We launch high-altitude balloons for research groups. For one university's launch field we need a near-space micro laboratory module that hangs under the balloon, measures, films, and comes home by parachute.

1. Two modules a year, each flown again after recovery and mended in the field with hand tools.
2. Mass ready to fly: 2.1 kg, including 0.15 kg of experiments.
3. Ready to fly, it fits a van rack of 1.0 x 0.7 x 0.7 m.
4. Works at 25 to 45 km, from -75 to +40 °C.
5. Runs 3.2 h from its own 11.1 V supply at a mean load of 19 W, with live video throughout.
6. Four camera views down and two ahead. Our ground station receives video at 1.2 GHz and exchanges data at 433 MHz.
7. Two separate experiment stations. One takes the university's logger, 28 x 40 x 36 mm, 5 V. The other measures radiation, pressure down to near vacuum, and the temperature and humidity of undisturbed air.
8. Turns to a heading on command and holds it.
9. Carries a small working aircraft tail as a test item: rudder ±40°, elevator ±15°.
10. Our flight line ends in a steel ring, 11 mm inside, of 3 mm wire. Beside it comes a helium hose of 4 mm bore at 0.01 bar, which the module opens and shuts on command. The hose must part freely when the line is cut.
11. A cable leads up to our parachute regulator and 5.6 ohm line cutter. The module fires the cutter on command, or by itself if its controller falls silent, but never during ground handling.
12. Survives 10 g when the parachute opens, and a landing at 4 m/s on any side.

The maker is a small aerospace prototype shop with machining, sheet metal, welding, composites, plastics, printing, woodwork and electronics assembly. It buys castings, mouldings, forgings and catalogue parts.

---

**What the flight asks**

I estimate a mass of about 2.4 kg, so I size for that and not for the 2.1 kg asked. Parachute opening then pulls 2.4 x 10 x 10 = 240 N. A landing brings ½ x 2.4 x 4² = 19 J, perhaps all on one corner. At height there is almost no air to carry heat away or to push against.

**Hang the case, not the frame**

The heavy things sit in a central case, and a light square frame round it takes landings and carries the experiments. Cords from the frame's corners would be steadier, but each would pull 60 N at a point 148 mm beyond the case's support. That is 8,900 N·mm on an 8 x 6 tube, or about 260 MPa. So two aramid risers run from aluminium rails on the lid to a ring. Their four legs slope, and each bears 240 / 4 / 0.61 = 98 N; the cord is rated at 2,000 N. Slack nylon cords from the case's lugs are the back-up. The riser hitches are shifted until the module hangs level.

**A case that keeps a third of an atmosphere**

An open foam box is lighter, but leaves the electronics without air to spread their heat. A case that keeps a full bar has 100 kPa on a sealed area of 193 x 127 mm: 2,450 N on a flat lid. Breather valves that open at 30 kPa cut this to 735 N, shared by twelve M3 screws. The case is meant to bear 45 kPa.

Case and lid are printed solid in ASA, with case walls of 4.3 mm, a ribbed 3 mm plate in the lid, and an epoxy coat against leaks between layers. The sealing faces and groove are milled, so print warp doesn't reach the gasket. A 3 mm silicone cord in a 2.2 mm groove is squeezed by 0.8 mm. Inserts sit in blind holes, and leads pass through hermetic headers and sockets, except the beacon's, which runs up inside its bonded post.

**A frame the antennas don't see**

Two glass-fibre tubes, 596 long, cross one over the other in a turned PA6 hub. Four 340 mm edge rods close the square. Half a wavelength at 433 MHz is 346 mm, so metal rods would act as antennas; these are glass fibre too. The data antennas hang on bamboo masts with plastic braces. Video leaves by four copper lobes, circularly polarised because the module turns.

Foam balls, 42 mm across, end the tubes. The lower pair hangs 7.5 mm below the camera ports, so a level landing bends the lower tube that far and then the pods bear. The bending takes under 1 J, so the pods get nearly all 19 J.

**Turning in thin air**

A reaction wheel works in a vacuum, but a steady twist in the flight line soon runs it to full speed. A propeller has no such limit. It stands 321 mm ahead of the hub on two struts and blows sideways. At 9,000 rpm it needs about 0.02 N·m. The 1,500 KV motor gives 0.0064 N·m/A x 4 A = 0.025 N·m, directly coupled. An estimated 1.25 N of thrust makes 0.4 N·m of yaw at ground level. At 30 km the air is about 1.5% as dense, which leaves some 0.006 N·m at the same speed, and at 45 km a tenth of that. There is no swivel: sling, hose and cable twist together.

A plywood tail vane damps the swing. It reaches 136 mm below the frame, so a friction clamp lets the ground fold it.

**Three small servos**

In a 10 m/s wind the rudder sees 61 Pa x 0.0033 m² = 0.2 N, or 0.004 N·m at half its chord. The servo is rated at 0.1 N·m. The rudder sits straight on its servo's output and turns ±45°. The elevator has a 7.5 mm arm, a push rod and an 8 mm horn, so ±20° at the servo gives ±18.7°.

The third servo pinches the helium hose, so no sliding seal has to work in the cold. A roller on a 2.2 mm eccentric closes the gap from 6 to 1.6 mm and squeezes the two 1 mm walls by a fifth. At an estimated 30 N the torque can't exceed 30 x 2.2 = 66 N·mm. Shut, the eccentric stands at dead centre and needs no current. A ball bearing carries its outer end. The hose coupling parts at 5 N.

**Experiments out in the cold**

Two foam chambers lie on opposite arms of the lower tube, away from the case's heat. The logger's pocket is 89 x 124 mm, with 51 mm clear above its plywood plate. Temperature and humidity probes stand 40 mm out of the other chamber's wall, clear of its heated board.

**Making two a year**

No piece repays a mould. Brackets, sockets and pods are printed in ASA, with fillets and thickness where a load crosses the layers. Round pieces are turned and flat ones laser-cut. The struts are 7075 tube, sawn and cross-drilled. Chambers are routed from foam. Motor, servos, cameras, radios, bearings, batteries and connectors are bought.

**Supply, leads and the cutter**

Six lithium-ion cells give 11.1 V x 6.7 Ah = 74 Wh, against 19 x 3.2 = 61 Wh. They hang under an aluminium tray on a film heater, with the boards above. A reserve battery also feeds the cutter, which draws about 11.1 / 5.6 = 2 A. Its arming switch is in series with the main switch and is closed last. A keep-alive timer fires it once if the controller stops.

The motor lead follows the left strut and the servo leads the right one. Chamber leads follow the lower tube. Every servo has a plug outside the case.

**Building and mending it**

Tubes go into the hub first, then clamps, brackets, corners and edge rods. The boom follows, then the case, pods, lining, tray, front cameras and lid. The video antenna, test tail, valve, data antennas, tail vane and chambers come next, then the rigging, and the motor and propeller last. A pod comes off by two screws with the case shut. The masts are held by thumb screws.

Frame tubes and struts are bonded in and can't be drawn in the field, so frame and propeller boom each change whole. Glue between hub and case would rule that out for the frame, so the hub is screwed on. Its two M3 screws come from below, between the cross tubes, into blind inserts. If the 1.45 kg at the case's floor all hung on them when the parachute opens, each would bear 145 / 2 = 73 N, or about 1.4 MPa round its insert.

**Check against the brief**

- Two a year: met; no piece needs a mould. Field repair: met, with a spare frame and a spare propeller boom in the box. Servos, pods, masts and propeller change with hand tools. The frame goes on whole by ten screws, two at the hub and eight at the brackets, and the propeller boom by two; both need fresh cable ties.
- Mass 2.1 kg: missed, at about 2.4 kg. The solid case and lid are the main cause. Can the balloon carry 0.3 kg more? If not, both must become a thin glass-fibre laminate, worked out anew for 45 kPa and shown to save the 0.3 kg.
- Experiments, 0.15 kg: the instruments fitted weigh about 0.11 kg, and there is room for the rest; the ties at 10 g are to be tested.
- Van rack: met, at about 880 x 595 x 575 mm.
- 25 to 45 km, -75 to +40 °C: to be tested, above all printed ASA in the cold, the case at 45 kPa and the video transmitter's heat in thin air.
- 3.2 h: met by the sum, live video included, with 61 of 74 Wh. The controller turns the video off by the clock, after 3.2 h; a switch-off with 20 Wh left would end it after (74 - 20) / 19 = 2.8 h. The rest then has 74 - 61 = 13 Wh, enough for about 1.5 h more. What the cells still yield after several flights is to be tested.
- Six views and both radio bands: met, though the boom stands in the forward pictures and the hand strap in some of the downward ones. Range is to be tested: the aluminium tail boom is 313 mm long, close to half a wave at 433 MHz, and may disturb the data antennas.
- Two stations and their measurements: all provided; accuracy to be tested.
- Heading: to be tested; authority at height is the weak point. Before release, the twist of sling, hose and cable must be worked out against 0.0006 N·m at 45 km; if it is stronger, the propeller must grow.
- Test tail: met, ±45° and ±18.7°.
- Ring, hose and valve: the fits are met, and the module's 24 N parts the 5 N coupling; tightness and parting in the cold are to be tested.
- Cutter: command, timer and two switches in series are provided; firing is to be tested. Ground handling stays open: with both switches closed, a silent controller can fire it before release or after landing. A lock that frees it only at height must be added.
- 10 g: to be tested. The tab that holds each strut is bent across its layers, at an estimated 10 MPa against a bond of about 15.
- 4 m/s on any side: missed by the propeller, the rest to be tested. The pods first need crushable foam round their ports, which isn't in the model yet. The same tab may reach 14 MPa, too near the bond's 15, so its 4 mm must grow. The propeller sweeps 30 mm below the lowest balls, so a blade that stops upright will strike; carry spares. May a blade break at landing? If not, it must fold. A motor 38 mm higher (30 + 7.5) would clear a level landing only: 5° nose down, an upright blade still strikes. It would also stand in the middle of the forward pictures, so it stays where it is. The landing test must include such a strike, which loads the tabs too. The model that follows still has the solid case and lid, and the answers on mass and blades hold up its release, as do the changes named here.

design.py (build123d, millimetres) builds the pieces and their assembly, and ends with product, the parts list, where each made piece names the folder of its shop programs. Its other words: bodies: what moves as one, the first standing still; joins: how the copies of a body hold; joints: a tree, each at 0 in the pose drawn; loops: pins that close a linkage; cables: drawn only; order: each copy with the way it comes from, and how far; show: about six seconds of the product at work; stands: false if it is held, hung or bolted down; mounted: what a wall, door or bench holds; bends: pressed aside as the other moves; carries: the load of its use; yearly: how many are made in a year; spec: the ratings, loads, sizes and flows of such a product; drives: what moves each axis; tools: tool points with their payload. Part 1 of 5:

FILE: design.py
"""A laboratory gondola that hangs under a high-altitude balloon."""
from functools import cache
from math import acos, atan, atan2, copysign, cos, degrees, hypot, radians, sin, sqrt, tan

from build123d import *


FRAME_Z = 140  # plane of the edge rods; heights on the gondola count from it
GLUE_PLAY, LEAD_IN = 0.2, 0.4  # on the diameter of a bonded socket, and at its mouth
M2_CLEAR, M3_CLEAR, PILOT_D = 2.4, 3.4, 1.7  # the pilot takes a 2.2 tapping screw
INSERT_D, INSERT_LEN, INSERT_HOLE, BOSS_D = 4, 4, 5.5, 8  # M3 heat-set inserts, drawn without their knurl
LONG_INSERT, LONG_HOLE, WASHER = 5.7, 7, (3.2, 7, 0.5)  # at the lid's screws

# Landing frame: two cross tubes, one over the other, four edge rods, four foam balls
TUBE_D, TUBE_WALL, TUBE_LEN, TUBE_OFFSET = 8, 1, 596, 4.5  # glass fibre springs back from a landing
ROD_D, ROD_WALL, ROD_LEN, SQUARE = 5, 1, 340, 356  # glass fibre too: in metal each would be a half wave at 433 MHz
NODE_R = SQUARE / sqrt(2)
BALL_D, BALL_R, BALL_BORE = 42, 280, 8.2
PLUG_HEAD, PLUG_SHANK = 2.5, 8
SLEEVE_D, SLEEVE_SPAN, SADDLE_LEN = 11, (-10, 7), 16
SADDLE_W, SADDLE_SPAN, SADDLE_R, SADDLE_ROOT = 8.4, (-5, 2.4), 3, 2  # the walls end just short of the rod's top, where the chambers lie
HUB_D, HUB_BOTTOM, HUB_LEAD_IN, FLANGE_D, FLANGE_T = 17, -15, 0.8, 48, 4
SPIGOT_D, SPIGOT_H = 9, 1.4  # it ends in a blind recess, and the screws in blind inserts, so that only plastic faces the cells
HUB_SCREWS = [(-18, 0), (18, 0)]  # between the cross tubes, where a screwdriver reaches them from below
THREAD_T, CORNER_BINDING = 0.6, (2.5, 4)  # bindings of waxed thread: thickness, and start and length on a corner
CLAMP_R, CLAMP_LEN, CLAMP_D, EAR_T, EAR_TOP, EAR_GAP = 104, 13, 12, 2, 13, 1.2
CLAMP_SCREWS = [(-3.3, 9.3), (3.3, 9.3)]
BRACKET_X, BRACKET_W, BRACKET_T, BRACKET_SPAN, BRACKET_SCREWS = 59, 16, 2.5, (13.5, 63), (33.5, 56)
WEB_T, TAB_T, TAB_FILLET, LASHING_SPREAD = 2.6, 4, 2.5, 1.8

# Pressure case; its heights count from the underside of its floor
CASE_Z, CASE_L, CASE_W, CASE_R, CASE_H = 15, 194, 128, 16, 81
CASE_DRAFT, CASE_BEVEL, CASE_BLEND = 1.5, 9, 10  # the floor's edge is a blended bevel
ROOM_L, ROOM_W, ROOM_R, ROOM_BEVEL, FLOOR_T = 186, 120, 12, 8, 4  # at the rim; the room has the outside's draft, so the wall is 4.3 all the way down
RIM_L, RIM_W, RIM_R, RIM_Z, RIM_FLANGES, RIM_BLOCK = 208, 142, 21, 68, (2.2, 4), 12
RIM_SLOPE, RIM_WEB, LID_HOLE = 7.5, 1.5, 3.8  # both flanges slope underneath
RIM_RIBS_X, RIM_RIBS_Y, RIM_RIB_T = (-61, -50, -39, -9, 9, 39, 50, 61), (-45, -15, 15, 45), 2.4
LID_SCREWS = [(x, y) for y in (-69, 69) for x in (-70, -20, 0, 20, 70)] + [(-102, 0), (102, 0)]  # clear of the masts and braces above them
PANEL_X, PANEL_Y = (48, 79), 65.5
WALL_BOSS = (10, 8)  # across, and deep from the outer face: 2.5 of wall stays behind each insert
NUB_AT, NUB_D, NUB_SPAN = (-34, -59), 6, (2, 9)
LUG_X, LUG_Y, LUG_T, LUG_W = 110, 28, 8, 12
GASKET_D, GROOVE_W, GROOVE_DEPTH, GASKET_OUT = 3, 4, 2.2, 3.5  # silicone cord, squeezed by 0.8 between milled faces
LID_H, LID_T, LID_BEVEL, LID_SEAT = 11, 3, 2.5, 4
LID_BOSS_ROOT = 11  # the bosses under masts and valve take side loads, and widen toward the plate
LID_RIB_T, LID_RIBS_X, LID_BOSS_Z, LID_KEEL = 4, (-56, -20, 20, 56), 3, (6, 3, 20)  # the ribs' keels: depth below the sealing face, gap to the wall, length of the ramp
FOAM_T = 6  # closed-cell lining
FOAM_SPAN = (FLOOR_T + ROOM_BEVEL, CASE_H - FOAM_T - 0.2)
# No lead passes the wall itself. One that has a plug of its own outside is soldered to a hermetic header, and the others are plugged to bulkhead sockets
FEED_D, FEED_FLANGE, FEED_LEN, FEED_BOOT = 8, (10, 1.5), 5.5, (6.5, 1.5)
BULKHEAD_PITCH, BULKHEAD_LEN, BULKHEAD_THREAD, BULKHEAD_NUT, BULKHEAD_PLUG = 1, 10, 5, (10, 7), (8, 15)  # M8 connectors, IEC 61076-2-104
MOTOR_FEED, SERVO_FEED, CHAMBER_FEEDS, POD_SOCKETS = (-30, -45), (34, -45), [(-42, -45), (42, 45)], [(-69, 0), (69, 0)]
FLOOR_FEEDS = [MOTOR_FEED, SERVO_FEED, *CHAMBER_FEEDS]
VALVE_FEED, CONTROL_SOCKET, ANTENNA_SOCKETS = (47, -20), (-29, -16), [(68, -14), (-68, -20)]  # in the lid
WALL_FEED, WALL_FEED_X = (-35, 47), 91  # ahead of the transmitter, on a flat seat inside the wall
SWITCH_BODIES = [(13, 17), (13, 12), (13, 12)]  # three poles, two and two
SWITCHES, SWITCH_HOLE = [(-72, 38), (-38, 24), (-72, 14)], 6.2  # main switch, and the arming switches of propeller and line cutter
RELIEFS, RELIEF_D = [(38, 46), (-43, -10)], 8  # either one alone keeps the case within 30 kPa of the air outside
CHARGE_AT, CHARGE_D, CHARGE_DEPTH = (72, 40), 8, 13  # socket for charger and ground supply
RECEIVER_AT, RECEIVER = (0, 36), (25, 25, 8)  # satellite receiver under the lid
RAIL, RAIL_LEN, RAIL_Y, RAIL_SCREW_Y, RAIL_SCREWS_X = (10, 8, 1.5), 150, 65, 59.5, (-61, -39, 39, 61)  # angles on the lid's solid edge

# Equipment tray
TRAY_Z, TRAY_T, TRAY_X, TRAY_Y = 32.5, 1.21, (-84, 84), (-40, 52)
TRAY_POSTS, TRAY_POST_D, POST_WEB = [(x, y) for y in (-34, 42) for x in (-78, 78)], (14, 9), 10
POD_WAYS, BATTERY_WAY, CHAMBER_WAY, WAY_D, GROMMET = [POD_SOCKETS[0], (75.5, -6)], (75.5, 11), (75.5, 28), 12, (10, 15, 1.2)
STANDOFF_D, STANDOFF_H = 4.2, 8
BATTERY, HEATER, PAD_T, BATTERY_STRAP_W, STRAP_T, CROSS_STRAP_X = (111, 68, 19), (110, 60, 0.5), 2, 16, 1, 29
RESERVE, RESERVE_HEATER, RESERVE_AT, RESERVE_TIES_X = (84, 15, 16), (76, 12, 0.3), (-14, 43.5), (-40, 12)  # the line cutter's own battery, under the tray
FLIGHT_BOARD, POWER_BOARD, BOARD_T, BOARD_R, BOARD_HOLE, BOARD_INSET = (56, 66), (66, 66), 1.6, 2, 3.2, 4
FLIGHT_BOARD_AT, POWER_BOARD_AT = (-29, 18), (34, 18)
POWER_SOCKETS = {"battery": (26.5, 19), "switch": (26.5, 7.5), "arming": (26.5, -4), "motor": (26.5, -16.5), "link": (-29, -4), "video": (17, -28), "heater": (5, -29),
                 "beacon": (-5, -29), "cutter": (9, 29.5), "cutter arming": (-19.5, 29.5), "reserve": (-28.5, 17), "charger": (15, -17)}
POWER_CORE, POWER_PITCH = 1.8, {"battery": 5, "switch": 3.96, "arming": 3, "motor": 7.92}  # single AWG 18 cores, 1.8 over their PTFE, and how far apart each socket has them
FLIGHT_SOCKETS = {"link": (23.5, 2), "motor": (-13, -28.5), "vane": (-2, -28.5), "elevator": (9, -28.5), "valve": (23.5, -16), "radio": (9, 29), "receiver": (-9, 29),
                  "video": (-23.5, -18), "left chamber": (-23.5, -4), "right chamber": (-23.5, 12), "thermistor": (23.5, 20)}
MOTOR_DRIVER_AT, MOTOR_DRIVER = (-60, -29), (24, 17, 6)
VIDEO_SWITCH_AT, VIDEO_SWITCH = (-4, -28), (44, 20, 8)
RADIO_AT, RADIO = (58, -28), (30, 21, 10)

# Cameras: each is screwed on by its back behind a fixed window, and its M12 x 0.5 lens is free to be focused
LENS_D, LENS_LEN, LENS_NOSE, CAMERA = 12, 5.5, (6, 2.5), (19, 19, 10)
CAMERA_SCREWS, CAMERA_THREAD, CAMERA_LEAD = [(-6.5, 6.5), (6.5, 6.5)], (2, 0.4, 4), (0, -3.5)
RING_D, RING_LEN, RING_BORE, WINDOW_Z, LENS_GAP = 14, 5, 12.4, -2, 1  # a bezel's window lies 2 ahead of the wall
CAMERA_ANGLE, CAMERA_ANGLE_LEN, LEDGE_W, LEDGE_T, LEDGE_SCREW = RAIL, 58, 14, 8, 4  # the front pair hangs on an angle, on a ledge between them
CAMERA_PLATE, CAMERA_PLATE_T, POD_POST_Y = (24, 14), 1.21, 35  # a plate on a post, between the pod's walls, holds each of the others
PORT_D, PORT_T, PORT_HOLE, PORT_Y = 16, 1, 6.5, 21
BEZEL_D, BEZEL_T, BEZEL_NOSE, BEZEL_HOLE, BEZEL_MOUTH, WINDOW = 31, 3, (14, 4), 8, 12, (12, 1)  # the mouth leaves 75 degrees of view
FRONT_CAMERAS, BEZEL_Y = [(-27, 52), (11, 52)], 64.5
POD_X, POD, POD_WALL, POD_END_WALL, POD_FLOOR = 63, (28, 84, 32), 1.8, 3.5, 2.5
POD_SCREW_Y, POD_EAR, POD_RELIEF = 47, (12, 4), (0.8, 72)  # a pod is screwed on from outside, and bears only at its ends, where the floor doesn't bulge

# Video transmitter on the right wall, and its skew-planar antenna
TX_X, TX_Y, TX_Z, TX_BODY, TX_FLANGE, TX_FLANGE_T = 99, 27, 41, (78, 42, 22), ((-48, 29), (-29, 21)), 2
TX_SCREWS, TX_COVER_R = [(-35, -25), (24, -25), (-44, 14)], 2.5
TX_SOCKET, TX_PLUG = (WALL_FEED[1] - TX_Z, 14), (7, 10)  # supply, video and sound enter at the front end
SMA_D, SMA_PITCH, SMA_LEN, SMA_AT = 6.35, 0.706, 6, (10, 13)  # SMA, 1/4-36
SMA_HEX, SMA_JACK, SMA_FERRULE = 8, 11, (4, 5)  # bulkhead jacks and plugs of the data antennas
STALK_D, STALK_REACH, STALK_H, CORE_D, CORE_H = 5, 23, 58, 2, 6
LOBE_WIRE, LOBE_LEG, LOBE_SWEEP, LOBE_RISE, LOBE_START, LOBE_LEGS_Z = 1.4, 69, 93, 38, -3, (-2, 3)  # 250 of wire: one wavelength at 1.2 GHz
HEAD_D, HEAD_SPAN = 8, (-14, 9)

# Data antennas on the lid; stations count from the mast's tip
MAST_D, MAST_Z, MAST_SKEW = 2.5, 120, 4
FRONT_MAST = dict(tip=(63, -381), length=412, spacers=(27, 117, 204, 291), clamps=(342, 397), brace=(162, (292, -42), 306), on_brace=(0.35, 0.8), lean=(28, 48))
SIDE_MAST = dict(tip=(-368, -41), length=444, spacers=(62, 140, 250), clamps=(344, 434), brace=(208, (378, -59), 410), on_brace=(0.42, 0.94), lean=(120, 150))
BRACE_FOOT, BRACE_BEND, BINDING_LEN, TIP_SLEEVE = 12, 4, 6, (4, 20)
SPACER_PITCH, SPACER_W, SPACER_T, WIRE_HOLE, BEAD_D = 22, 5.5, 3, 2.2, 7
MAST_PLAY = 0.4  # the thumb screw takes it up
MAST_CLAMP_W, MAST_CLAMP_SIDES, MAST_CLAMP_FOOT, FOOT_T, KNOB = 12, (-4, 8.5), 9, 4, (9, 9, 10)
BEACON_AT, POST_D, POST_H, POST_BORE, POST_SPIGOT, POST_FOOT, BEACON = (-3, -48), 9, 32, 4, (7, 5), (13, 2), (12, 16)

# Slim micro servo: lug holes 28 apart, and a 3.9 spline of 20 teeth that takes the horn sold with it
SERVO, SERVO_SHAFT, SERVO_LUGS, LUG_DROP, SERVO_LUG_T = (23.5, 8, 17), 5, 28, 4.5, 1.5
SPLINE_D, SPLINE_ROOT, SPLINE_TEETH, SPLINE_H = 3.9, 3.5, 20, 3.5
ARM_HUB, ARM_W, ARM_LEN, ARM_SPAN = 7, 4, 7.5, (2.75, 4.65)
SERVO_PLUG = (5, 14)  # outside the case, so that a servo is changed without breaking a seal
SERVO_MID = SERVO[0] / 2 - SERVO_SHAFT
SERVO_SCREWS = (SERVO_MID - SERVO_LUGS / 2, SERVO_MID + SERVO_LUGS / 2)

# Gas valve: a roller on an eccentric pinches the hose against an anvil
VALVE_AT, HOSE_D, HOSE_BORE, HOSE_PLAY = (-6, 16), 6, 4, 0.4
CAM_THROW, CAM_DISC, CAM_SHOULDER, CAM_PLAY = 2.2, (16, 5), 10, 0.06  # half a turn closes the gap to 1.6, and so squeezes the walls by a fifth
ROLLER_BEARING, CHEEK_BEARING = (8, 10.6, 16, 5), (3, 4.3, 7, 3)  # 688 and 683: bore, inner ring, outside, width
ROLLER_D, ROLLER_W, ROLLER_LIP, ROLLER_GAP = 20, 10, 14, 0.5
CAM_Z, VALVE_H, ANVIL_T, HOSE_GUIDE, VALVE_SCREWS = 26, 41, 5, 4, [(-13, 0), (31, 0)]
CHEEK_T, CHEEK_SEAT, CHEEK_SCREWS = 4, 7.03, [(-(HOSE_D + ANVIL_T) / 2, CAM_Z + z) for z in (-7, 7)]
VENT, NIPPLE_Z, NIPPLE_SPIGOT, NIPPLE_HEX, NIPPLE_BARB, NIPPLE_BORE = (4, 3), 7, (5, 4), (8, 2), (4.6, 7), 3  # the gas leaves by a tunnel under the nipple
HOSE_CLIP, VALVE_HEATER, COUPLING = (0.5, 2.5), (20, 6, 0.8), (7, 8)
LINE_GAP, TIED_HOSE, TIED_CABLE = 2.8, (0, 3.3), (0, -2.2)  # where the tie gathers sling, hose and control cable
TIE_TAIL = (7, 55)  # length, and degrees of droop
HOSE_FOOT = CASE_Z + CASE_H + LID_H + NIPPLE_Z + NIPPLE_HEX[1]
HOSE_PATH = [(*VALVE_AT, HOSE_FOOT), (*VALVE_AT, 186), (*TIED_HOSE, 228), (*TIED_HOSE, 270), (5, 12, 346), (18, 19, 386), (34, 28, 410)]

# Propeller boom: two struts in a V, lashed to the front edge rod
STRUT_D, STRUT_WALL = 5, 1
APEX, STRUT_ROOT = Vector(0, -322, -3), Vector(54, -74, 11)
STRUT_REACH = (STRUT_ROOT - APEX).length
STRUT_YAW = degrees(atan2(STRUT_ROOT.X, STRUT_ROOT.Y - APEX.Y))
STRUT_PITCH = degrees(atan2(STRUT_ROOT.Z - APEX.Z, hypot(STRUT_ROOT.X, STRUT_ROOT.Y - APEX.Y)))
STRUT_START, STRUT_SHORT, SOCKET_D, APEX_SOCKET, END_SOCKET, EYE = 15, 8, 8.4, 32, 22, (9, 5)
STRUT_LEN = round(STRUT_REACH - STRUT_START - STRUT_SHORT)
CROSS_PIN, PIN_HOLE, PIN_INSET, SOCKET_BINDING = (1.5, 8), 1.6, 5, 7  # a pin through each socket holds and clocks it on the strut
MOTOR_AT, PLATE_T, MOTOR_BOLT_R, MOTOR_FLANGE_T = Vector(-3, 1, 24), 2.28, 13, 1.5
PLATE_LEG_W, PLATE_SPAN, PLATE_BOLTS = 10, (-4.4, 10), (-0.5, 6.5)  # heights above the apex
BELL_D, BELL_SPAN, SHAFT_D, SHAFT_END, SHAFT_FLAT = 18, (4, 16), 3, 24, 0.4
ADAPTER_Z, ADAPTER_D, ADAPTER_LEN, ADAPTER_BORE, SET_SCREW_D, SET_SCREW_Z = 16.5, 12, 10, 8.5, 3, 4
STUD_D, STUD_PITCH, STUD_LEN, STUD_THREAD = 5, 0.8, 15, 10  # M5
PROP_D, PROP_PITCH, PROP_HUB, PROP_ANGLE = 152, 127, (12, 7), 29
BLADE = [(4, 7), (12, 12), (20, 17), (32, 17.5), (45, 14.5), (58, 11), (70, 6.5), (PROP_D / 2, 3)]  # radius, chord
SPINNER_D, SPINNER_LEN, SPINNER_LAND, SPINNER_TIP, SPINNER_R, SPINNER_THREAD, SPINNER_HOLE = 13, 19, 5, 3, 23, 9.6, 12
TOMMY_D, TOMMY_Z = 2, 15  # the spinner is tightened by a bar

# Roll vane unit on the right strut: x along the strut from the vane's hinge, y to its hidden side
VANE_STATION, PYLON_SLEEVE, PYLON_W, PYLON_TOP, PYLON_END, PYLON_PIN = 158, (-4, 28), 11.5, 24, 34, 22
SHEET_T = 1.5
POST_SPAN, VANE_POST_D, POST_COLLAR, SPLINE_BORE, VANE_SLOT, VANE_SCREW = (29, 47), 7, (10, 34), 4, 1.6, (2, 3, 30.7)  # set screw: size, length, height
VANE_OUTLINE = [(2, 41), (2, 120), (-41, 113), (-41, 39)]
RIB_LINE, VANE_RIBS = (0.3, 0.3), [((-40, z), (1, z + 6)) for z in (61, 88)]  # the lines of ribs in vane and stabiliser are engraved
FIN_OUTLINE = [(4, 41), (53, 47), (53, 67), (9.5, 67), (9.5, 63), (4, 63)]
FIN_SCREWS = [(8, 46), (8, 59), (26, 49), (26, 61)]
STABILISER_Z, STABILISER_T, STABILISER_OUTLINE = 67, 0.91, [(6.5, -38), (8.5, -45), (52, -36), (52, 36), (8.5, 45), (6.5, 38)]
STABILISER_SCREWS = [(16, 9), (38, 9)]
STABILISER_RIBS = [((x0, side * y0), (x1, side * y1)) for side in (-1, 1) for x0, y0, x1, y1 in ((10, 42, 50, 2), (34, 2, 34, 16))]
CARRIER_T, CARRIER_X, CARRIER_Z, SHELF_END, CRADLE_T = 5.8, (4, 43), 44, 15.5, 6
CRADLE_END, CRADLE_NOSE, CRADLE_W = 26, 11, 2.6  # the milled cradle runs on to the horn
LEG_X, LEG_T, LEG_FOOT, LEG_SCREW = (23.5, PYLON_END), 5.5, 13, (29, 18.5)
HINGE_AT, JOINER_D, JOINER_BEND, ELEVATOR_TIP, ELEVATOR_EDGE, ELEVATOR_CUT = (7.2, 65.7), 2.5, 5, 46, -26, ((4, 5.5), 30)
ELEVATOR_SERVO_AT, HORN_LEN, HORN_Y, HORN_T, HORN_W = (33, 50.2), 8, 26.3, 1.9, 4.6
PUSH_ROD_D, ROD_HOLE, PUSH_ROD_LEG, PUSH_ROD_BEND, KEEPER = 1.2, 1.25, 7, 2.4, (3, 1.5)
WICK_LEN, WICK_W, WICK_T, WICK_FOOT = 46, 1, 0.76, (8, 4)  # blunt whiskers with no earth lead

# Tail: the boom leaves the hub a little to the left, and the vane is toed back to the centre line
BOOM_D, BOOM_WALL, BOOM_Z, BOOM_YAW, BOOM_PITCH, BOOM_SPAN = 4, 1, -11.5, 8, 2.2, (-8, 305)
FITTING_STATION, FITTING_OFFSET, FITTING_D, FITTING_T, FITTING_PEG, BOOM_SOCKET = 300, 10, 16, 2, (9, 5), 17
FITTING_NECK = (10, 6)  # from flange to socket: the clamp slips before it parts
PIVOT_D, PIVOT_PLAY, PIVOT_END, PIVOT_EAR, PIVOT_SLIT, PIVOT_SCREW = 7.6, 0.1, 2, (8, 2.2), 1, (5.6, 13)  # a slit clamp on the boom
BOOM_LEN, BOOM_THREAD = BOOM_SPAN[1] - BOOM_SPAN[0], (2.5, 0.45, 8)  # an M2.5 screw in its end, set with thread lock and a tenth of end play, keeps the vane on
TAIL_T, TAIL_NOSE_R = 1.5, 70
TAIL_OUTLINE = [(-23, 0), (8, -112), (188, -136), (152, -21), (178, 78), (8, 99)]

# Hygrometer and thermometer stand 40 out of the sensing chamber's far wall, in free air and away from its heated board
HUMIDITY_PROBE, AIR_PROBE, PROBE_Z, PROBE_SPAN, RAIN_CAP = (219, 4), (231, 3), 30, (52, 105), (7, 12)  # each one's distance from the hub, and its stalk

# Outboard chambers of rigid expanded polypropylene: distance from the hub, size along and across the tube, height, lid, side of the lead
INSTRUMENT_CHAMBER = dict(at=205.5, size=(109, 144), height=80, lid=11, lead=-5.6, vent_rows=0, probes=[])
SENSING_CHAMBER = dict(at=210, size=(90, 130), height=72, lid=9, lead=5.6, vent_rows=1, probes=[HUMIDITY_PROBE, AIR_PROBE])
CHAMBER_WALL, CHAMBER_FLOOR, POCKET_R, LID_PLUG, PLUG_GRIP = 10, 8, 10, 8, 0.6
TIE_PLATE_R, TIE_PLATE_W, TIE_PLATE_T = (178, 242), 100, 1.5  # it keeps the ties from cutting the foam, and carries what is in the chamber
ROD_TIE_AT, TUBE_TIE_R, TIE_W, TIE_T, TIE_HOLE = 127, 237, 2.5, 1, 3.2
CHAMBER_LEAD_R, LEAD_HOLE, VENT_D, VENT_PITCH = 181, 9, 5, 14  # the lead's plug passes its hole
LID_TIE_R, INSTRUMENT_TIE_Y = SENSING_CHAMBER["at"] + VENT_PITCH, 24  # the lid's tie passes two vents
CHAMBER_BOARD, CHAMBER_BOARD_AT = (32, 38), (194, -30)
CHAMBER_SOCKETS = {"lead": (-9.5, 15), "humidity": (1.5, 15), "probe": (11, 15), "instrument": (-7, -15), "gauge": (9, -15)}
INSTRUMENT, INSTRUMENT_AT = (28, 40, 36), (197, 30)
GAUGE, GAUGE_AT = (14, 14, 10), (232, -30)

# Rigging
CORD_D, KNOT_D, CORD_SLEEVE = 4, 10, (5.4, 20)
RING_Z, RING_R, RING_WIRE = 179, 10, 4
LINE_D, LINE_TIE_Z, LINE_RING_Z, LINE_RING = 2.4, 243, 424, (7, 3)
RISER_X, RISER_Z, RISER_HOLE, RISER_KNOT, HITCH_ANGLE = 50, 4.6, 3, 6, 14
SLING_TAIL, SLING_STOPPER = ((3, 0, 208), (13, 0, 193), (16, 0, 180)), 8
CONTROL_D, CONTROL_PATH = 4.5, [(-2, -19, 158), (-1, -19, 190), (*TIED_CABLE, 230), (*TIED_CABLE, 252), (2, -5, 276), (-4, -6, 308), (-9, -7, 346), (-1, -11, 385), (-1, -13, 408)]
PLUG, MOTOR_PLUG_AT, MOTOR_LEAD_D = (8, 16), (-38, -74, 3), 3.2
STRUT_TIES, STRUT_LEAD, SERVO_TIE, SERVO_LEADS, ARM_TIE = (60, 110), 4.4, 58, (3.7, 1.3), 144  # ties on the leads: stations and offsets
WEBBING_W, WEBBING_AT, WEBBING_Y = 10, 15, -14
LEFT_STRAND = [(-7.4, -TUBE_OFFSET, 45, 1), (-4, -30, 38, 1), (-1.5, -60, 30, 2), (-1.5, -90, 30, 2), (-6, -116, 30, 2), (-15, -FRAME_Z, 30, 2)]  # x, z, twist, thickness
RIGHT_STRAND = [(7.4, TUBE_OFFSET, 135, 1), (7.6, -8, 128, 1), (11, -26, 85, 1), (8, -50, 48, 1), (-1.5, -72, 33, 1)]


# ---------------------------------------------------------------- features that many pieces share

LOW = (Align.CENTER, Align.CENTER, Align.MIN)
CUT = Mode.SUBTRACT


def block(x, y, z, mode=Mode.ADD):
    """A box between two values on each axis."""
    with Locations((min(x), min(y), min(z))):
        Box(abs(x[1] - x[0]), abs(y[1] - y[0]), abs(z[1] - z[0]), align=Align.MIN, mode=mode)


def pin(start, way, d, length, mode=Mode.ADD):
    """A cylinder, or a flat-bottomed hole, from a point along a direction."""
    with Locations(Plane(origin=start, z_dir=way)):
        Cylinder(d / 2, length, align=LOW, mode=mode)


def bore(start, way, d, length, through=False):
    """A hole from its mouth, with a lead-in there, and at its far end too if it goes through."""
    r, far = d / 2, [(d / 2, length - LEAD_IN), (d / 2 + LEAD_IN, length)] if through else [(d / 2, length)]
    plane = Plane(origin=start, z_dir=way)
    revolve(outline([(0, 0), (r + LEAD_IN, 0), (r, LEAD_IN), *far, (0, length)], Plane(origin=start, x_dir=plane.x_dir, z_dir=-plane.y_dir)), Axis(start, way), mode=CUT)


def pins(points, z, d, length, mode=Mode.ADD):
    """Upright cylinders or holes from the height z; a negative length goes down."""
    with Locations(*[(x, y, min(z, z + length)) for x, y in points]):
        Cylinder(d / 2, abs(length), align=LOW, mode=mode)


def sides(width):
    return -width / 2, width / 2


def outline(points, plane=Plane.XY):
    with BuildSketch(plane) as sketch:
        with BuildLine():
            Polyline(*points, close=True)
        make_face()
    return sketch.sketch


def rounded(length, width, radius, z=0):
    with BuildSketch(Plane.XY.offset(z)) as sketch:
        RectangleRounded(length, width, radius)
    return sketch.sketch


def hexagon(across_flats, z=0):
    with BuildSketch(Plane.XY.offset(z)) as sketch:
        RegularPolygon(across_flats / 2, 6, major_radius=False)
    return sketch.sketch


def turned(points, mode=Mode.ADD):
    """Revolves a half section of (radius, z) points about z."""
    revolve(outline(points, Plane.XZ), Axis.Z, mode=mode)


def drilled(top, d, depth, way=-1):
    """A blind hole on the z axis that ends in the drill's point."""
    turned([(0, top), (d / 2, top), (d / 2, top + way * depth), (0, top + way * (depth + d / 2 / tan(radians(59))))], CUT)


def bent_path(points, radii):
    """Straights through the points, with an arc of the given radius at each corner."""
    points = [Vector(p) for p in points]
    edges, last = [], points[0]
    for before, corner, after, radius in zip(points, points[1:], points[2:], radii):
        back, on = (before - corner).normalized(), (after - corner).normalized()
        reach = radius / tan(radians(back.get_angle(on)) / 2)
        edges += [Edge.make_line(last, corner + back * reach), Edge.make_tangent_arc(corner + back * reach, -back, corner + on * reach)]
        last = corner + on * reach
    return Wire(edges + [Edge.make_line(last, points[-1])])


def swept(path, d, inner=0):
    """Round wire, cord or hose along a path."""
    with BuildSketch(Plane(path @ 0, z_dir=path % 0)) as section:
        Circle(d / 2)
        if inner:
            Circle(inner / 2, mode=CUT)
    sweep(section.sketch, path)


def tube(d, wall, length):
    with BuildPart() as part:
        Cylinder(d / 2, length, align=LOW)
        Cylinder(d / 2 - wall, length, align=LOW, mode=CUT)
    return part.part


def unit(size, radius=1):
    """A bought module in its shrink sleeve or can."""
    with BuildPart() as part:
        extrude(rounded(*size[:2], radius), size[2])
    return part.part


def engrave(lines, top):
    """Fine grooves in a sheet's upper face."""
    with BuildSketch(Plane.XY.offset(top)) as sketch:
        for start, end in lines:
            SlotCenterPoint((Vector(start) + Vector(end)) / 2, end, RIB_LINE[0])
    extrude(sketch.sketch, -RIB_LINE[1], mode=CUT)


def facing(origin, z_dir, x_dir=None):
    return Location(Plane(origin=origin, z_dir=z_dir, x_dir=x_dir))


def heading(yaw, pitch=0):
    """The direction that is turned from +y toward +x by yaw, and raised by pitch."""
    return Vector(sin(radians(yaw)) * cos(radians(pitch)), cos(radians(yaw)) * cos(radians(pitch)), sin(radians(pitch)))


# ---------------------------------------------------------------- landing frame

BOOM_WAY = heading(-BOOM_YAW, BOOM_PITCH)
LOWER_WAY, UPPER_WAY = heading(45), heading(135)


# Turned profiles run from the end face toward the chuck, as (radius, z)
HUB_TOP, FLANGE_Z = CASE_Z + SPIGOT_H, CASE_Z - FLANGE_T
HUB_SHANK = [(HUB_D / 2 - 1, HUB_BOTTOM), (HUB_D / 2, HUB_BOTTOM + 1), (HUB_D / 2, FLANGE_Z), (FLANGE_D / 2 - 0.5, FLANGE_Z), (FLANGE_D / 2, FLANGE_Z + 0.5), (FLANGE_D / 2, CASE_Z)]
HUB_SPIGOT = [(SPIGOT_D / 2 - 0.5, HUB_TOP), (SPIGOT_D / 2, HUB_TOP - 0.5), (SPIGOT_D / 2, CASE_Z)]
HUB_BORES = [(-TUBE_OFFSET, LOWER_WAY, TUBE_D + GLUE_PLAY), (TUBE_OFFSET, UPPER_WAY, TUBE_D + GLUE_PLAY), (BOOM_Z, BOOM_WAY, BOOM_D + GLUE_PLAY)]


def make_hub():
    with BuildPart() as part:
        turned([(0, HUB_BOTTOM), *HUB_SHANK, *HUB_SPIGOT[::-1], (0, HUB_TOP)])
        pins(HUB_SCREWS, FLANGE_Z, M3_CLEAR, FLANGE_T, CUT)
        for z, way, d in HUB_BORES:
            pin(Vector(0, 0, z) - way * HUB_D, way, d, 2 * HUB_D, CUT)
            with Locations(Plane(origin=Vector(0, 0, z) + way * (HUB_D / 2), z_dir=-way)):
                Cone(d / 2 + HUB_LEAD_IN, 0, d / 2 + HUB_LEAD_IN, align=LOW, mode=CUT)
    return part.part


def make_cross_tube():
    return tube(TUBE_D, TUBE_WALL, TUBE_LEN)


def make_edge_rod():
    return tube(ROD_D, ROD_WALL, ROD_LEN)


def make_corner_fitting():
    """A sleeve on the cross tube, with two saddles that are open away from it; each edge rod is bonded between a saddle's two walls."""
    start, seat = (SQUARE - ROD_LEN) / 2, (ROD_D + GLUE_PLAY) / 2
    with BuildPart() as part:
        pin((SLEEVE_SPAN[0], 0, -TUBE_OFFSET), (1, 0, 0), SLEEVE_D, SLEEVE_SPAN[1] - SLEEVE_SPAN[0])
        for side in (1, -1):
            with BuildSketch(Plane.YZ.rotated((0, 0, side * 135)).offset(SADDLE_ROOT)) as saddle:
                with Locations((0, sum(SADDLE_SPAN) / 2)):
                    Rectangle(SADDLE_W, SADDLE_SPAN[1] - SADDLE_SPAN[0])
                fillet(saddle.vertices().group_by(Axis.Y)[0], SADDLE_R)
            extrude(amount=start + SADDLE_LEN - SADDLE_ROOT)
            with Locations(Rot(0, 0, side * 135)):
                block((start - 0.3, start + SADDLE_LEN), sides(2 * seat), (0, seat), CUT)
                with Locations((start - 0.3, 0, 0)):
                    Cylinder(seat, SADDLE_LEN + 1, rotation=(0, 90, 0), align=LOW, mode=CUT)
        pin((-20, 0, -TUBE_OFFSET), (1, 0, 0), TUBE_D + GLUE_PLAY, 20, CUT)
        bore((SLEEVE_SPAN[0], 0, -TUBE_OFFSET), (1, 0, 0), TUBE_D + GLUE_PLAY, SLEEVE_SPAN[1] - SLEEVE_SPAN[0], through=True)
    return part.part


def make_buffer_ball():
    with BuildPart() as part:
        Sphere(BALL_D / 2)
        Cylinder(BALL_BORE / 2, BALL_D, mode=CUT)
    return part.part


PLUG_SHANK_R, PLUG_HEAD_R = (TUBE_D - 2 * TUBE_WALL - GLUE_PLAY) / 2, (TUBE_D - GLUE_PLAY) / 2
PLUG_PROFILE = [(PLUG_SHANK_R - 0.5, -PLUG_SHANK), (PLUG_SHANK_R, 0.5 - PLUG_SHANK), (PLUG_SHANK_R, 0), (PLUG_HEAD_R, 0), (PLUG_HEAD_R, PLUG_HEAD)]


def make_end_plug():
    with BuildPart() as part:
        turned([(0, -PLUG_SHANK), *PLUG_PROFILE, (0, PLUG_HEAD)])
    return part.part


def make_tube_clamp():
    """A slit collar. Both ears lie on one side of the bracket's web, so that the slit stays open when the screws are tight."""
    slit = WEB_T / 2 + EAR_T
    with BuildPart() as part:
        pin((-CLAMP_LEN / 2, 0, 0), (1, 0, 0), CLAMP_D, CLAMP_LEN)
        block(sides(CLAMP_LEN), (WEB_T / 2, slit + EAR_GAP + EAR_T), (0, EAR_TOP))
        block(sides(CLAMP_LEN), (slit, slit + EAR_GAP), (1, EAR_TOP), CUT)
        bore((-CLAMP_LEN / 2, 0, 0), (1, 0, 0), TUBE_D + 0.05, CLAMP_LEN, through=True)
        for x, z in CLAMP_SCREWS:
            pin((x, 0, z), (0, 1, 0), M2_CLEAR, CLAMP_D, CUT)
    return part.part


def wall_bracket(hand, tube_z):
    """A plate on the case's wall, a web down to the tube clamp and a tab for the strut; z counts from the frame."""
    (bottom, top), way = BRACKET_SPAN, heading(hand * 135)
    root, tip, foot = PANEL_Y * sqrt(2), CLAMP_R + CLAMP_LEN / 2, tube_z + CLAMP_D / 2 + 0.3
    eye, face = (hand * STRUT_ROOT.X, STRUT_ROOT.Y), -PANEL_Y - BRACKET_T
    with BuildPart() as part:
        # The tab is bent across the layers, so it widens from its eye to the web and has a fillet at its root
        flank = Vector(eye) + way * EYE[0] / 2
        inner, outer = eye[0] - hand * EYE[0] / 2, flank.X + hand * (face - flank.Y)
        tab = [(inner, -PANEL_Y), (inner, eye[1]), (flank.X, flank.Y), (outer, face), (outer, -PANEL_Y)]
        extrude(outline(tab, Plane.XY.offset(bottom)), TAB_T + TAB_FILLET, dir=(0, 0, 1))
        pins([eye], bottom, EYE[0], TAB_T)
        with BuildSketch(Plane.YZ):
            with Locations((face, bottom + TAB_T)):
                RectangleRounded(BRACKET_W, BRACKET_W, TAB_FILLET, align=(Align.MAX, Align.MIN))
        extrude(amount=CASE_L, both=True, mode=CUT)
        web = [(root + 2, foot), (tip, foot), (tip, tube_z + EAR_TOP + 2), (root + 9, 44), (root, 52), (root, bottom), (root + 2, bottom)]
        extrude(outline(web, Plane(origin=(0, 0, 0), x_dir=way, z_dir=way.cross(Vector(0, 0, 1)))), WEB_T / 2, both=True)
        block((0, hand * CASE_L), (-PANEL_Y, 0), (-top, top), CUT)
        with BuildSketch(Plane.XZ.offset(PANEL_Y)):
            with Locations((hand * BRACKET_X, (bottom + top) / 2)):
                RectangleRounded(BRACKET_W, top - bottom, 2)
        extrude(amount=BRACKET_T)
        pins([eye], bottom, M3_CLEAR, TAB_T, CUT)
        for z in BRACKET_SCREWS:
            pin((hand * BRACKET_X, -PANEL_Y, z), (0, -1, 0), M3_CLEAR, BRACKET_T, CUT)
        across = way.cross(Vector(0, 0, 1))
        for x, z in CLAMP_SCREWS:
            pin(way * (CLAMP_R + x) + Vector(0, 0, tube_z + z) - across * WEB_T, across, M2_CLEAR, 2 * WEB_T, CUT)
    return part.part


def make_upper_bracket():
    return wall_bracket(1, TUBE_OFFSET)


def make_lower_bracket():
    return wall_bracket(-1, -TUBE_OFFSET)


def band(width, bottom, top, radius, wide=TIE_W):
    """A cable tie as drawn tight, in the x-z plane, with its head on top."""
    with BuildPart() as part:
        with BuildSketch(Plane.XZ):
            with Locations((0, (bottom + top) / 2)):
                RectangleRounded(width + 2 * TIE_T, top - bottom + 2 * TIE_T, radius + TIE_T)
                RectangleRounded(width, top - bottom, radius, mode=CUT)
        extrude(amount=wide / 2, both=True)
        block((-2, 2), (-2, 2), (top + 0.2, top + 3))
    return part.part


def binding(d, length):
    """Turns of waxed thread round a socket."""
    return tube(d + 2 * THREAD_T, THREAD_T, length)


def tie_round(circles, head_way):
    """A cable tie drawn tight round a bundle of (x, y, diameter), in the x-y plane; its head lies on the first."""
    with BuildPart() as part:
        for grow, mode in ((TIE_T, Mode.ADD), (0, CUT)):
            with BuildSketch() as hull:
                for x, y, d in circles:
                    with Locations((x, y)):
                        Circle(d / 2 + grow)
                with BuildLine():
                    Polyline(*belt_points(circles, grow), close=True)
                make_face()
            extrude(amount=TIE_W / 2, both=True, mode=mode)
        x, y, d = circles[0]
        with Locations(Vector(x, y) + Vector(head_way) * (d / 2 + 1.7)):
            Box(3, 3, 4)
    return part.part


def belt_points(circles, grow):
    """Where a taut band meets and leaves each circle; they are listed anticlockwise."""
    points = []
    for (x0, y0, d0), (x1, y1, d1) in zip(circles, circles[1:] + circles[:1]):
        angle = atan2(y1 - y0, x1 - x0) - acos((d0 - d1) / 2 / hypot(x1 - x0, y1 - y0))
        points += [(x + (d / 2 + grow) * cos(angle), y + (d / 2 + grow) * sin(angle)) for x, y, d in ((x0, y0, d0), (x1, y1, d1))]
    return points


def lashing(other_d, other_y):
    """It lies halfway between an edge rod and what crosses it, and so is wider than either."""
    top, low = sorted([(0, ROD_D), (other_y, other_d)], reverse=True)
    return tie_round([(LASHING_SPREAD, *top), (-LASHING_SPREAD, *top), (-LASHING_SPREAD, *low), (LASHING_SPREAD, *low)], (0, 1))


def make_strut_lashing():
    return lashing(STRUT_D + 0.2, ROD_D / 2 + STRUT_D / 2 + 0.2)


def make_tail_lashing():
    return lashing(BOOM_D + 0.1, -ROD_D / 2 - BOOM_D / 2 - 0.1)


def make_rod_tie():
    return band(ROD_D, -ROD_D / 2, ROD_D / 2 + CHAMBER_FLOOR + TIE_PLATE_T, 1)


def make_tube_tie():
    return band(TUBE_D, -TUBE_OFFSET - TUBE_D / 2, ROD_D / 2 + CHAMBER_FLOOR + TIE_PLATE_T, 1)


def lead_tie(d, reach, lead_d):
    """It holds a lead, which lies toward +x, to a strut or tube."""
    return tie_round([(reach, 0, lead_d), (0, 0, d)], (1, 0))


# ---------------------------------------------------------------- pressure case

POD_SCREWS = [(x, y) for x in (-POD_X, POD_X) for y in (-POD_SCREW_Y, POD_SCREW_Y)]
TX_HOLES = [(TX_Y + y, TX_Z + z) for y, z in TX_SCREWS]
WALL_SCREWS = [(x, side, z - CASE_Z) for side in (-1, 1) for x in (-BRACKET_X, BRACKET_X) for z in BRACKET_SCREWS]


RIM_SEATS = [Pos(x, y) * Rot(0, 0, (90 if y > 0 else -90) if y else (0 if x > 0 else 180)) for x, y in LID_SCREWS]  # x points outward


def rim_blocks(z, height):
    """The blocks that stand out of the rim at each lid screw."""
    with Locations((0, 0, z)), Locations(*RIM_SEATS):
        Box(BOSS_D, RIM_BLOCK, height, align=LOW)


def level_pins(seats, d, length, mode=Mode.ADD):
    """Cylinders or holes, each from a point along a direction."""
    with Locations(*[Plane(origin=start, z_dir=way) for start, way in seats]):
        Cylinder(d / 2, length, align=LOW, mode=mode)


# A camera's shoulder, and then its back, behind the outer face of wall or pod
FRONT_SHOULDER, POD_SHOULDER = (seat + WINDOW[1] + LENS_GAP + LENS_NOSE[1] + LENS_LEN for seat in (WINDOW_Z, 0))
FRONT_BACK_Y, POD_BACK = FRONT_SHOULDER + CAMERA[2] - BEZEL_Y, POD_SHOULDER + CAMERA[2]
LEDGE_X, LEDGE_Z = sum(x for x, _ in FRONT_CAMERAS) / 2, FRONT_CAMERAS[0][1] + CAMERA[1] / 2 + 0.6
LEDGE_INSERT = (LEDGE_X, FRONT_BACK_Y - LEDGE_SCREW, LEDGE_Z)

def make_case():
    under, over = RIM_FLANGES
    walls = [((x, side * PANEL_Y, z), (0, -side, 0)) for x, side, z in WALL_SCREWS] + [((TX_X, y, z), (-1, 0, 0)) for y, z in TX_HOLES]
    lenses = [((x, -BEZEL_Y, z), (0, 1, 0)) for x, z in FRONT_CAMERAS]
    with BuildPart() as part:
        extrude(rounded(CASE_L, CASE_W, CASE_R, RIM_Z), RIM_Z, dir=(0, 0, -1), taper=CASE_DRAFT)
        chamfer(part.edges().group_by(Axis.Z)[0], CASE_BEVEL)
        fillet(part.edges().filter_by_position(Axis.Z, CASE_BEVEL - 0.5, CASE_BEVEL + 0.5), CASE_BLEND)
        # Raised panels for the brackets, and a pad for the transmitter
        half = [(PANEL_Y - 6, CASE_BEVEL - 2.5), (PANEL_Y, CASE_BEVEL + 3.5), (PANEL_Y, RIM_Z)]
        for x in (-PANEL_X[1], PANEL_X[0]):
            extrude(outline(half + [(-y, z) for y, z in reversed(half)], Plane.YZ.offset(x)), PANEL_X[1] - PANEL_X[0], dir=(1, 0, 0))
        pins([NUB_AT], NUB_SPAN[0], NUB_D, NUB_SPAN[1] - NUB_SPAN[0])
        pad = [(TX_X - 7, CASE_BEVEL - 3), (TX_X, CASE_BEVEL + 4), (TX_X, RIM_Z + 1), (TX_X - 7, RIM_Z + 1)]
        extrude(outline(pad, Plane.XZ.offset(-TX_Y - TX_FLANGE[0][0])), TX_FLANGE[0][1] - TX_FLANGE[0][0], dir=(0, 1, 0))
        # The rim: two flanges with ribs and screw blocks between them, the bezels' seats below, and four lugs for the bridle
        extrude(rounded(RIM_L - 3, RIM_W - 3, RIM_R - 1.5, RIM_Z), under)
        extrude(rounded(RIM_L - 3, RIM_W - 3, RIM_R - 1.5, RIM_Z), RIM_SLOPE, dir=(0, 0, -1), taper=45)
        level_pins([(start, (0, -1, 0)) for start, _ in lenses], BEZEL_D + 0.6, RIM_SLOPE, CUT)
        level_pins(lenses, BEZEL_D + 0.6, RIM_SLOPE)
        with BuildSketch(Plane.XY.offset(RIM_Z)):
            RectangleRounded(CASE_L + 2 * RIM_WEB, CASE_W + 2 * RIM_WEB, CASE_R + RIM_WEB)
            with Locations(*[(x, 0) for x in RIM_RIBS_X]):
                Rectangle(RIM_RIB_T, RIM_W - 3)
            with Locations(*[(0, y) for y in RIM_RIBS_Y]):
                Rectangle(RIM_L - 3, RIM_RIB_T)
        extrude(amount=CASE_H - RIM_Z)
        extrude(rounded(RIM_L, RIM_W, RIM_R, CASE_H - over), over)
        extrude(rounded(RIM_L, RIM_W, RIM_R, CASE_H - over), RIM_SLOPE, dir=(0, 0, -1), taper=45)
        rim_blocks(CASE_H - LUG_T, LUG_T)
        with BuildSketch(Plane.XY.offset(CASE_H - LUG_T)):
            with GridLocations(0, 2 * LUG_Y, 1, 2):
                SlotCenterToCenter(2 * LUG_X, LUG_W)
            with GridLocations(2 * LUG_X, 2 * LUG_Y, 2, 2):
                Circle(CORD_D / 2 + 0.2, mode=CUT)
        extrude(amount=LUG_T)
        # The room, with the cameras' ledge, the bosses and the tray's posts
        depth = CASE_H - FLOOR_T - ROOM_BEVEL
        lean, reach = depth * tan(radians(CASE_DRAFT)), FRONT_BACK_Y + ROOM_W / 2
        extrude(rounded(ROOM_L, ROOM_W, ROOM_R, CASE_H), depth, dir=(0, 0, -1), taper=CASE_DRAFT, mode=CUT)
        extrude(rounded(ROOM_L - 2 * lean, ROOM_W - 2 * lean, ROOM_R - lean, FLOOR_T + ROOM_BEVEL), ROOM_BEVEL, dir=(0, 0, -1), taper=45, mode=CUT)
        ledge = [(-ROOM_W / 2, LEDGE_Z), (-ROOM_W / 2, LEDGE_Z - LEDGE_T - reach), (FRONT_BACK_Y, LEDGE_Z - LEDGE_T), (FRONT_BACK_Y, LEDGE_Z)]
        extrude(outline(ledge, Plane.YZ.offset(LEDGE_X)), LEDGE_W / 2, both=True)
        pin((WALL_FEED_X, *WALL_FEED), (1, 0, 0), FEED_FLANGE[0] + 1, ROOM_L / 2 - WALL_FEED_X)
        pins(POD_SCREWS + HUB_SCREWS, 0, BOSS_D + 1, WALL_BOSS[1])
        with BuildSketch(Plane.XY.offset(FLOOR_T)):  # webs from the pods' bosses and the posts to the bevel
            with Locations(*[(x, y + copysign(BOSS_D / 2, y)) for x, y in POD_SCREWS]):
                Rectangle(BOSS_D + 1, BOSS_D)
            with Locations(*[(x + copysign(POST_WEB / 2, x), y) for x, y in TRAY_POSTS]):
                Rectangle(POST_WEB, TRAY_POST_D[0])
        extrude(amount=WALL_BOSS[1] - FLOOR_T)
        level_pins(walls, *WALL_BOSS)
        with Locations(*[(x, y, FLOOR_T) for x, y in TRAY_POSTS]):
            Cone(TRAY_POST_D[0] / 2, TRAY_POST_D[1] / 2, TRAY_Z - FLOOR_T, align=LOW)
        with BuildSketch(Plane.XY.offset(CASE_H)):
            for out, mode in ((GASKET_OUT + GROOVE_W / 2, Mode.ADD), (GASKET_OUT - GROOVE_W / 2, CUT)):
                RectangleRounded(ROOM_L + 2 * out, ROOM_W + 2 * out, ROOM_R + out, mode=mode)
        extrude(amount=-GROOVE_DEPTH, mode=CUT)
        # Inserts sit in blind holes, so that the wall stays tight
        uprights = [((*at, TRAY_Z), (0, 0, -1)) for at in TRAY_POSTS] + [(LEDGE_INSERT, (0, 0, -1))] + [((*at, 0), (0, 0, 1)) for at in POD_SCREWS + HUB_SCREWS]
        level_pins(uprights + walls, INSERT_D, INSERT_HOLE, CUT)
        pins(LID_SCREWS, CASE_H, INSERT_D, -LONG_HOLE, CUT)
        pins([(0, 0)], 0, SPIGOT_D + 0.3, SPIGOT_H + 0.2, CUT)
        level_pins(lenses, RING_D + GLUE_PLAY, RIM_SLOPE, CUT)
        pins(FLOOR_FEEDS + POD_SOCKETS, 0, FEED_D + GLUE_PLAY, FLOOR_T, CUT)
        pin((WALL_FEED_X, *WALL_FEED), (1, 0, 0), FEED_D + GLUE_PLAY, TX_X - WALL_FEED_X, CUT)
    return part.part


# The two antenna masts: x runs from the tip to the root, and the brace lies on the -y side
MASTS = [Pos(*FRONT_MAST["tip"], MAST_Z) * Rot(0, 0, 90 - MAST_SKEW), Pos(*SIDE_MAST["tip"], MAST_Z)]
LID_TOP = CASE_Z + CASE_H + LID_H
MAST_CLAMPS = [place * Pos(s, 0, LID_TOP - MAST_Z) * Rot(0, 0, -90) for place, mast in zip(MASTS, (FRONT_MAST, SIDE_MAST)) for s in mast["clamps"]]
LID_INSERTS = [tuple((place * Pos(-MAST_CLAMP_FOOT, 0)).position)[:2] for place in MAST_CLAMPS] + [(VALVE_AT[0] + x, VALVE_AT[1] + y) for x, y in VALVE_SCREWS]
RAIL_INSERTS = [(x, side * RAIL_SCREW_Y) for side in (-1, 1) for x in RAIL_SCREWS_X]


def make_lid():
    keel, gap, ramp = LID_KEEL
    rib = [(ROOM_W / 2 - gap - ramp, -keel), (ROOM_W / 2 - gap, 0), (ROOM_W / 2, 0), (ROOM_W / 2, LID_H - 1)]
    with BuildPart() as part:
        extrude(rounded(RIM_L, RIM_W, RIM_R), LID_H)
        chamfer(part.edges().group_by(Axis.Z)[-1], LID_BEVEL)
        rim_blocks(0, LID_SEAT)
        with BuildSketch(Plane.XY.offset(LID_SEAT)):
            with Locations(*RIM_SEATS):
                SlotCenterPoint((3, 0), (0, 0), WASHER[1] + 0.4)
        extrude(amount=LID_H, mode=CUT)
        pins(LID_SCREWS, 0, LID_HOLE, LID_SEAT, CUT)
        # The underside: ribs against the pressure, bosses for blind inserts
        extrude(rounded(ROOM_L, ROOM_W, ROOM_R), LID_H - LID_T, mode=CUT)
        for x in LID_RIBS_X:
            extrude(outline(rib + [(-y, z) for y, z in reversed(rib)], Plane.YZ.offset(x)), LID_RIB_T / 2, both=True)
        block(sides(ROOM_L), sides(LID_RIB_T / 2), (LID_BOSS_Z, LID_H - 1))
        pins(RAIL_INSERTS, LID_BOSS_Z, BOSS_D, LID_H - LID_BOSS_Z - 1)
        with Locations(*[(x, y, LID_BOSS_Z) for x, y in LID_INSERTS]):
            Cone(BOSS_D / 2, LID_BOSS_ROOT / 2, LID_H - LID_T - LID_BOSS_Z, align=LOW)
        pins(LID_INSERTS + RAIL_INSERTS, LID_H, INSERT_D, -INSERT_HOLE, CUT)
        with BuildSketch(Plane.XY.offset(LID_H)):
            for points, d in (([VALVE_FEED, CONTROL_SOCKET], FEED_D + GLUE_PLAY), (ANTENNA_SOCKETS, SMA_D + 0.15), (SWITCHES, SWITCH_HOLE), (RELIEFS, RELIEF_D + GLUE_PLAY),
                              ([CHARGE_AT], CHARGE_D + GLUE_PLAY), ([BEACON_AT], POST_SPIGOT[0] + GLUE_PLAY)):
                with Locations(*points):
                    Circle(d / 2)
        extrude(amount=-LID_T, mode=CUT)
    return part.part


def angle_section(width, height, wall):
    return outline([(0, 0), (width, 0), (width, wall), (wall, wall), (wall, height), (0, height)], Plane.YZ)


def make_deck_rail():
    """An angle with its corner on the x axis; a riser is knotted through its upright leg, between two of its screws."""
    wall = RAIL[2]
    with BuildPart() as part:
        extrude(angle_section(*RAIL), RAIL_LEN / 2, both=True)
        pins([(x, RAIL_Y - RAIL_SCREW_Y) for x in RAIL_SCREWS_X], 0, M3_CLEAR, wall, CUT)
        for x in (-RISER_X, RISER_X):
            bore((x, 0, RISER_Z), (0, 1, 0), RISER_HOLE, wall, through=True)
    return part.part


def make_gasket():
    with BuildPart() as part:
        swept(rounded(ROOM_L + 2 * GASKET_OUT, ROOM_W + 2 * GASKET_OUT, ROOM_R + GASKET_OUT).wire(), GASKET_D)
    return part.part


def make_feed_through():
    """Its flange lies on z = 0, and its body points down through the wall."""
    with BuildPart() as part:
        pins([(0, 0)], 0, *FEED_FLANGE)
        pins([(0, 0)], 0, FEED_D, -FEED_LEN)
        pins([(0, 0)], -FEED_LEN - FEED_BOOT[1], FEED_BOOT[0], FEED_LEN + FEED_FLANGE[1] + 2 * FEED_BOOT[1])
    return part.part


def make_bulkhead_socket():
    """Its flange lies on the wall's inner face at z = 0, and its thread points down and out."""
    with BuildPart() as part:
        pins([(0, 0)], 0, *FEED_FLANGE)
        pins([(0, 0)], FEED_FLANGE[1], *FEED_BOOT)
        pins([(0, 0)], 0, FEED_D, -BULKHEAD_LEN)
    return part.part


def make_bulkhead_plug():
    """The mouth of its coupling nut lies on z = 0, and its lead leaves upward."""
    with BuildPart() as part:
        pins([(0, 0)], 0, *BULKHEAD_NUT)
        pins([(0, 0)], 0, *BULKHEAD_PLUG)
        chamfer(part.edges().group_by(Axis.Z)[-1], 1)
        pins([(0, 0)], 0, FEED_D, BULKHEAD_THREAD, CUT)
    return part.part


def make_antenna_socket():
    """Its flange lies on the lid's inner face at z = 0."""
    with BuildPart() as part:
        extrude(hexagon(SMA_HEX), -2)
        pins([(0, 0)], 0, SMA_FERRULE[0], -SMA_FERRULE[1])
        pins([(0, 0)], 0, SMA_D, SMA_JACK)
    return part.part


def make_antenna_plug():
    with BuildPart() as part:
        extrude(hexagon(SMA_HEX), SMA_HEX)
        pins([(0, 0)], SMA_HEX, *SMA_FERRULE)
        pins([(0, 0)], 0, SMA_D, SMA_LEN, CUT)
    return part.part


def make_floor_foam():
    """What stands near its edge gets a notch, the rest a hole."""
    room = FEED_FLANGE[0] / 2 + 1.5
    with BuildPart() as part:
        block(sides(ROOM_L - 2 * ROOM_BEVEL - 4), sides(ROOM_W - 2 * ROOM_BEVEL - 4), (0, FOAM_T))
        for x, y in FLOOR_FEEDS:
            block((x - room, x + room), (y - copysign(room, y), 2 * y), (0, FOAM_T), CUT)
        for points, r in ((TRAY_POSTS, TRAY_POST_D[0] / 2 + 0.5), (POD_SCREWS, BOSS_D / 2 + 1)):
            for x, y in points:
                block((x - copysign(r, x), 2 * x), (y - copysign(r, y), 2 * y), (0, FOAM_T), CUT)
        pins(POD_SOCKETS, 0, 2 * room, FOAM_T, CUT)
        pins(HUB_SCREWS, 0, BOSS_D + 2, FOAM_T, CUT)
    return part.part


def wall_foam(length, windows=(), holes=(), bosses=()):
    """A lining panel; its y is the height in the case."""
    with BuildPart() as part:
        block(sides(length), FOAM_SPAN, (0, FOAM_T))
        for across, up in windows:
            block(across, up, (0, FOAM_T), CUT)
        for x, z in holes:
            pins([(x, z)], 0, FEED_FLANGE[0] + 2, FOAM_T, CUT)
        for x, z in bosses:
            low = z - WALL_BOSS[0] / 2 - 0.5
            block([x + dx for dx in sides(WALL_BOSS[0] + 1)], (low if low > FOAM_SPAN[0] + 3 else 0, low + WALL_BOSS[0] + 1), (0, FOAM_T), CUT)
    return part.part


BRACKET_BOSSES = [(x, z) for x, side, z in WALL_SCREWS if side > 0]


def make_front_foam():
    window = [LEDGE_X + x for x in sides(CAMERA_ANGLE_LEN + 2)], (LEDGE_Z - CAMERA[1] - 3, LEDGE_Z + 4.5)
    return wall_foam(ROOM_L - 2 * ROOM_R, windows=[window], bosses=BRACKET_BOSSES)


def make_rear_foam():
    return wall_foam(ROOM_L - 2 * ROOM_R, bosses=BRACKET_BOSSES)


def make_end_foam():
    return wall_foam(ROOM_W - 2 * ROOM_R, holes=[WALL_FEED], bosses=TX_HOLES)


def make_lid_foam():
    with BuildPart() as part:
        extrude(rounded(ROOM_L - 1, ROOM_W - 1, ROOM_R), FOAM_T)
        with Locations(*[(x, 0) for x in LID_RIBS_X]):
            Box(LID_RIB_T + 0.5, ROOM_W - 2 * LID_KEEL[1], FOAM_T, align=LOW, mode=CUT)
        pins([VALVE_FEED, CONTROL_SOCKET, *ANTENNA_SOCKETS], 0, 7, FOAM_T, CUT)
        with Locations(RECEIVER_AT):
            Box(RECEIVER[0] + 1, RECEIVER[1] + 1, FOAM_T, align=LOW, mode=CUT)
        pins([BEACON_AT, CHARGE_AT, *RELIEFS], 0, 7, FOAM_T, CUT)
        for at, (length, width) in zip(SWITCHES, SWITCH_BODIES):
            with Locations(at):
                Box(length + 2, width + 2, FOAM_T, align=LOW, mode=CUT)
    return part.part


# ---------------------------------------------------------------- tray and electronics


def board_holes(size):
    return [(x, y) for y in sides(size[1] - 2 * BOARD_INSET) for x in sides(size[0] - 2 * BOARD_INSET)]


TRAY_WAYS = POD_WAYS + [BATTERY_WAY, CHAMBER_WAY]
STANDOFFS = [(bx + x, by + y) for (bx, by), size in ((FLIGHT_BOARD_AT, FLIGHT_BOARD), (POWER_BOARD_AT, POWER_BOARD)) for x, y in board_holes(size)]


def make_tray():
    """It carries the boards above and the battery below, and spreads the heat of radio and motor driver."""
    with BuildPart() as part:
        block(TRAY_X, TRAY_Y, (0, TRAY_T))
        fillet(part.edges().filter_by(Axis.Z), 4)
        pins(TRAY_POSTS, 0, M3_CLEAR, TRAY_T, CUT)
        pins(STANDOFFS, 0, STANDOFF_D, TRAY_T, CUT)
        pins(TRAY_WAYS, 0, WAY_D, TRAY_T, CUT)
        with GridLocations(BATTERY[0] + STRAP_T, 0, 2, 1):
            Box(2 * STRAP_T, BATTERY_STRAP_W + 1, TRAY_T, align=LOW, mode=CUT)
        with Locations((CROSS_STRAP_X, 0)), GridLocations(0, BATTERY[1] + STRAP_T, 1, 2):
            Box(BATTERY_STRAP_W + 1, 2 * STRAP_T, TRAY_T, align=LOW, mode=CUT)
        pins([(x, RESERVE_AT[1] - (RESERVE[1] + TIE_T) / 2) for x in RESERVE_TIES_X], 0, TIE_HOLE, TRAY_T, CUT)
        for x in RESERVE_TIES_X:
            block([x + dx for dx in sides(TIE_HOLE)], (RESERVE_AT[1] + RESERVE[1] / 2, TRAY_Y[1]), (0, TRAY_T), CUT)
    return part.part


def make_grommet():
    inner, outer, lip = GROMMET
    with BuildPart() as part:
        pins([(0, 0)], -lip, outer, TRAY_T + 2 * lip)
        pins([(0, 0)], 0, outer, TRAY_T, CUT)
        pins([(0, 0)], 0, WAY_D, TRAY_T)
        Hole(inner / 2)
    return part.part


def make_battery_pad():
    """It keeps the cells off the tray and the standoffs."""
    with BuildPart() as part:
        extrude(rounded(*BATTERY[:2], 3), PAD_T)
    return part.part
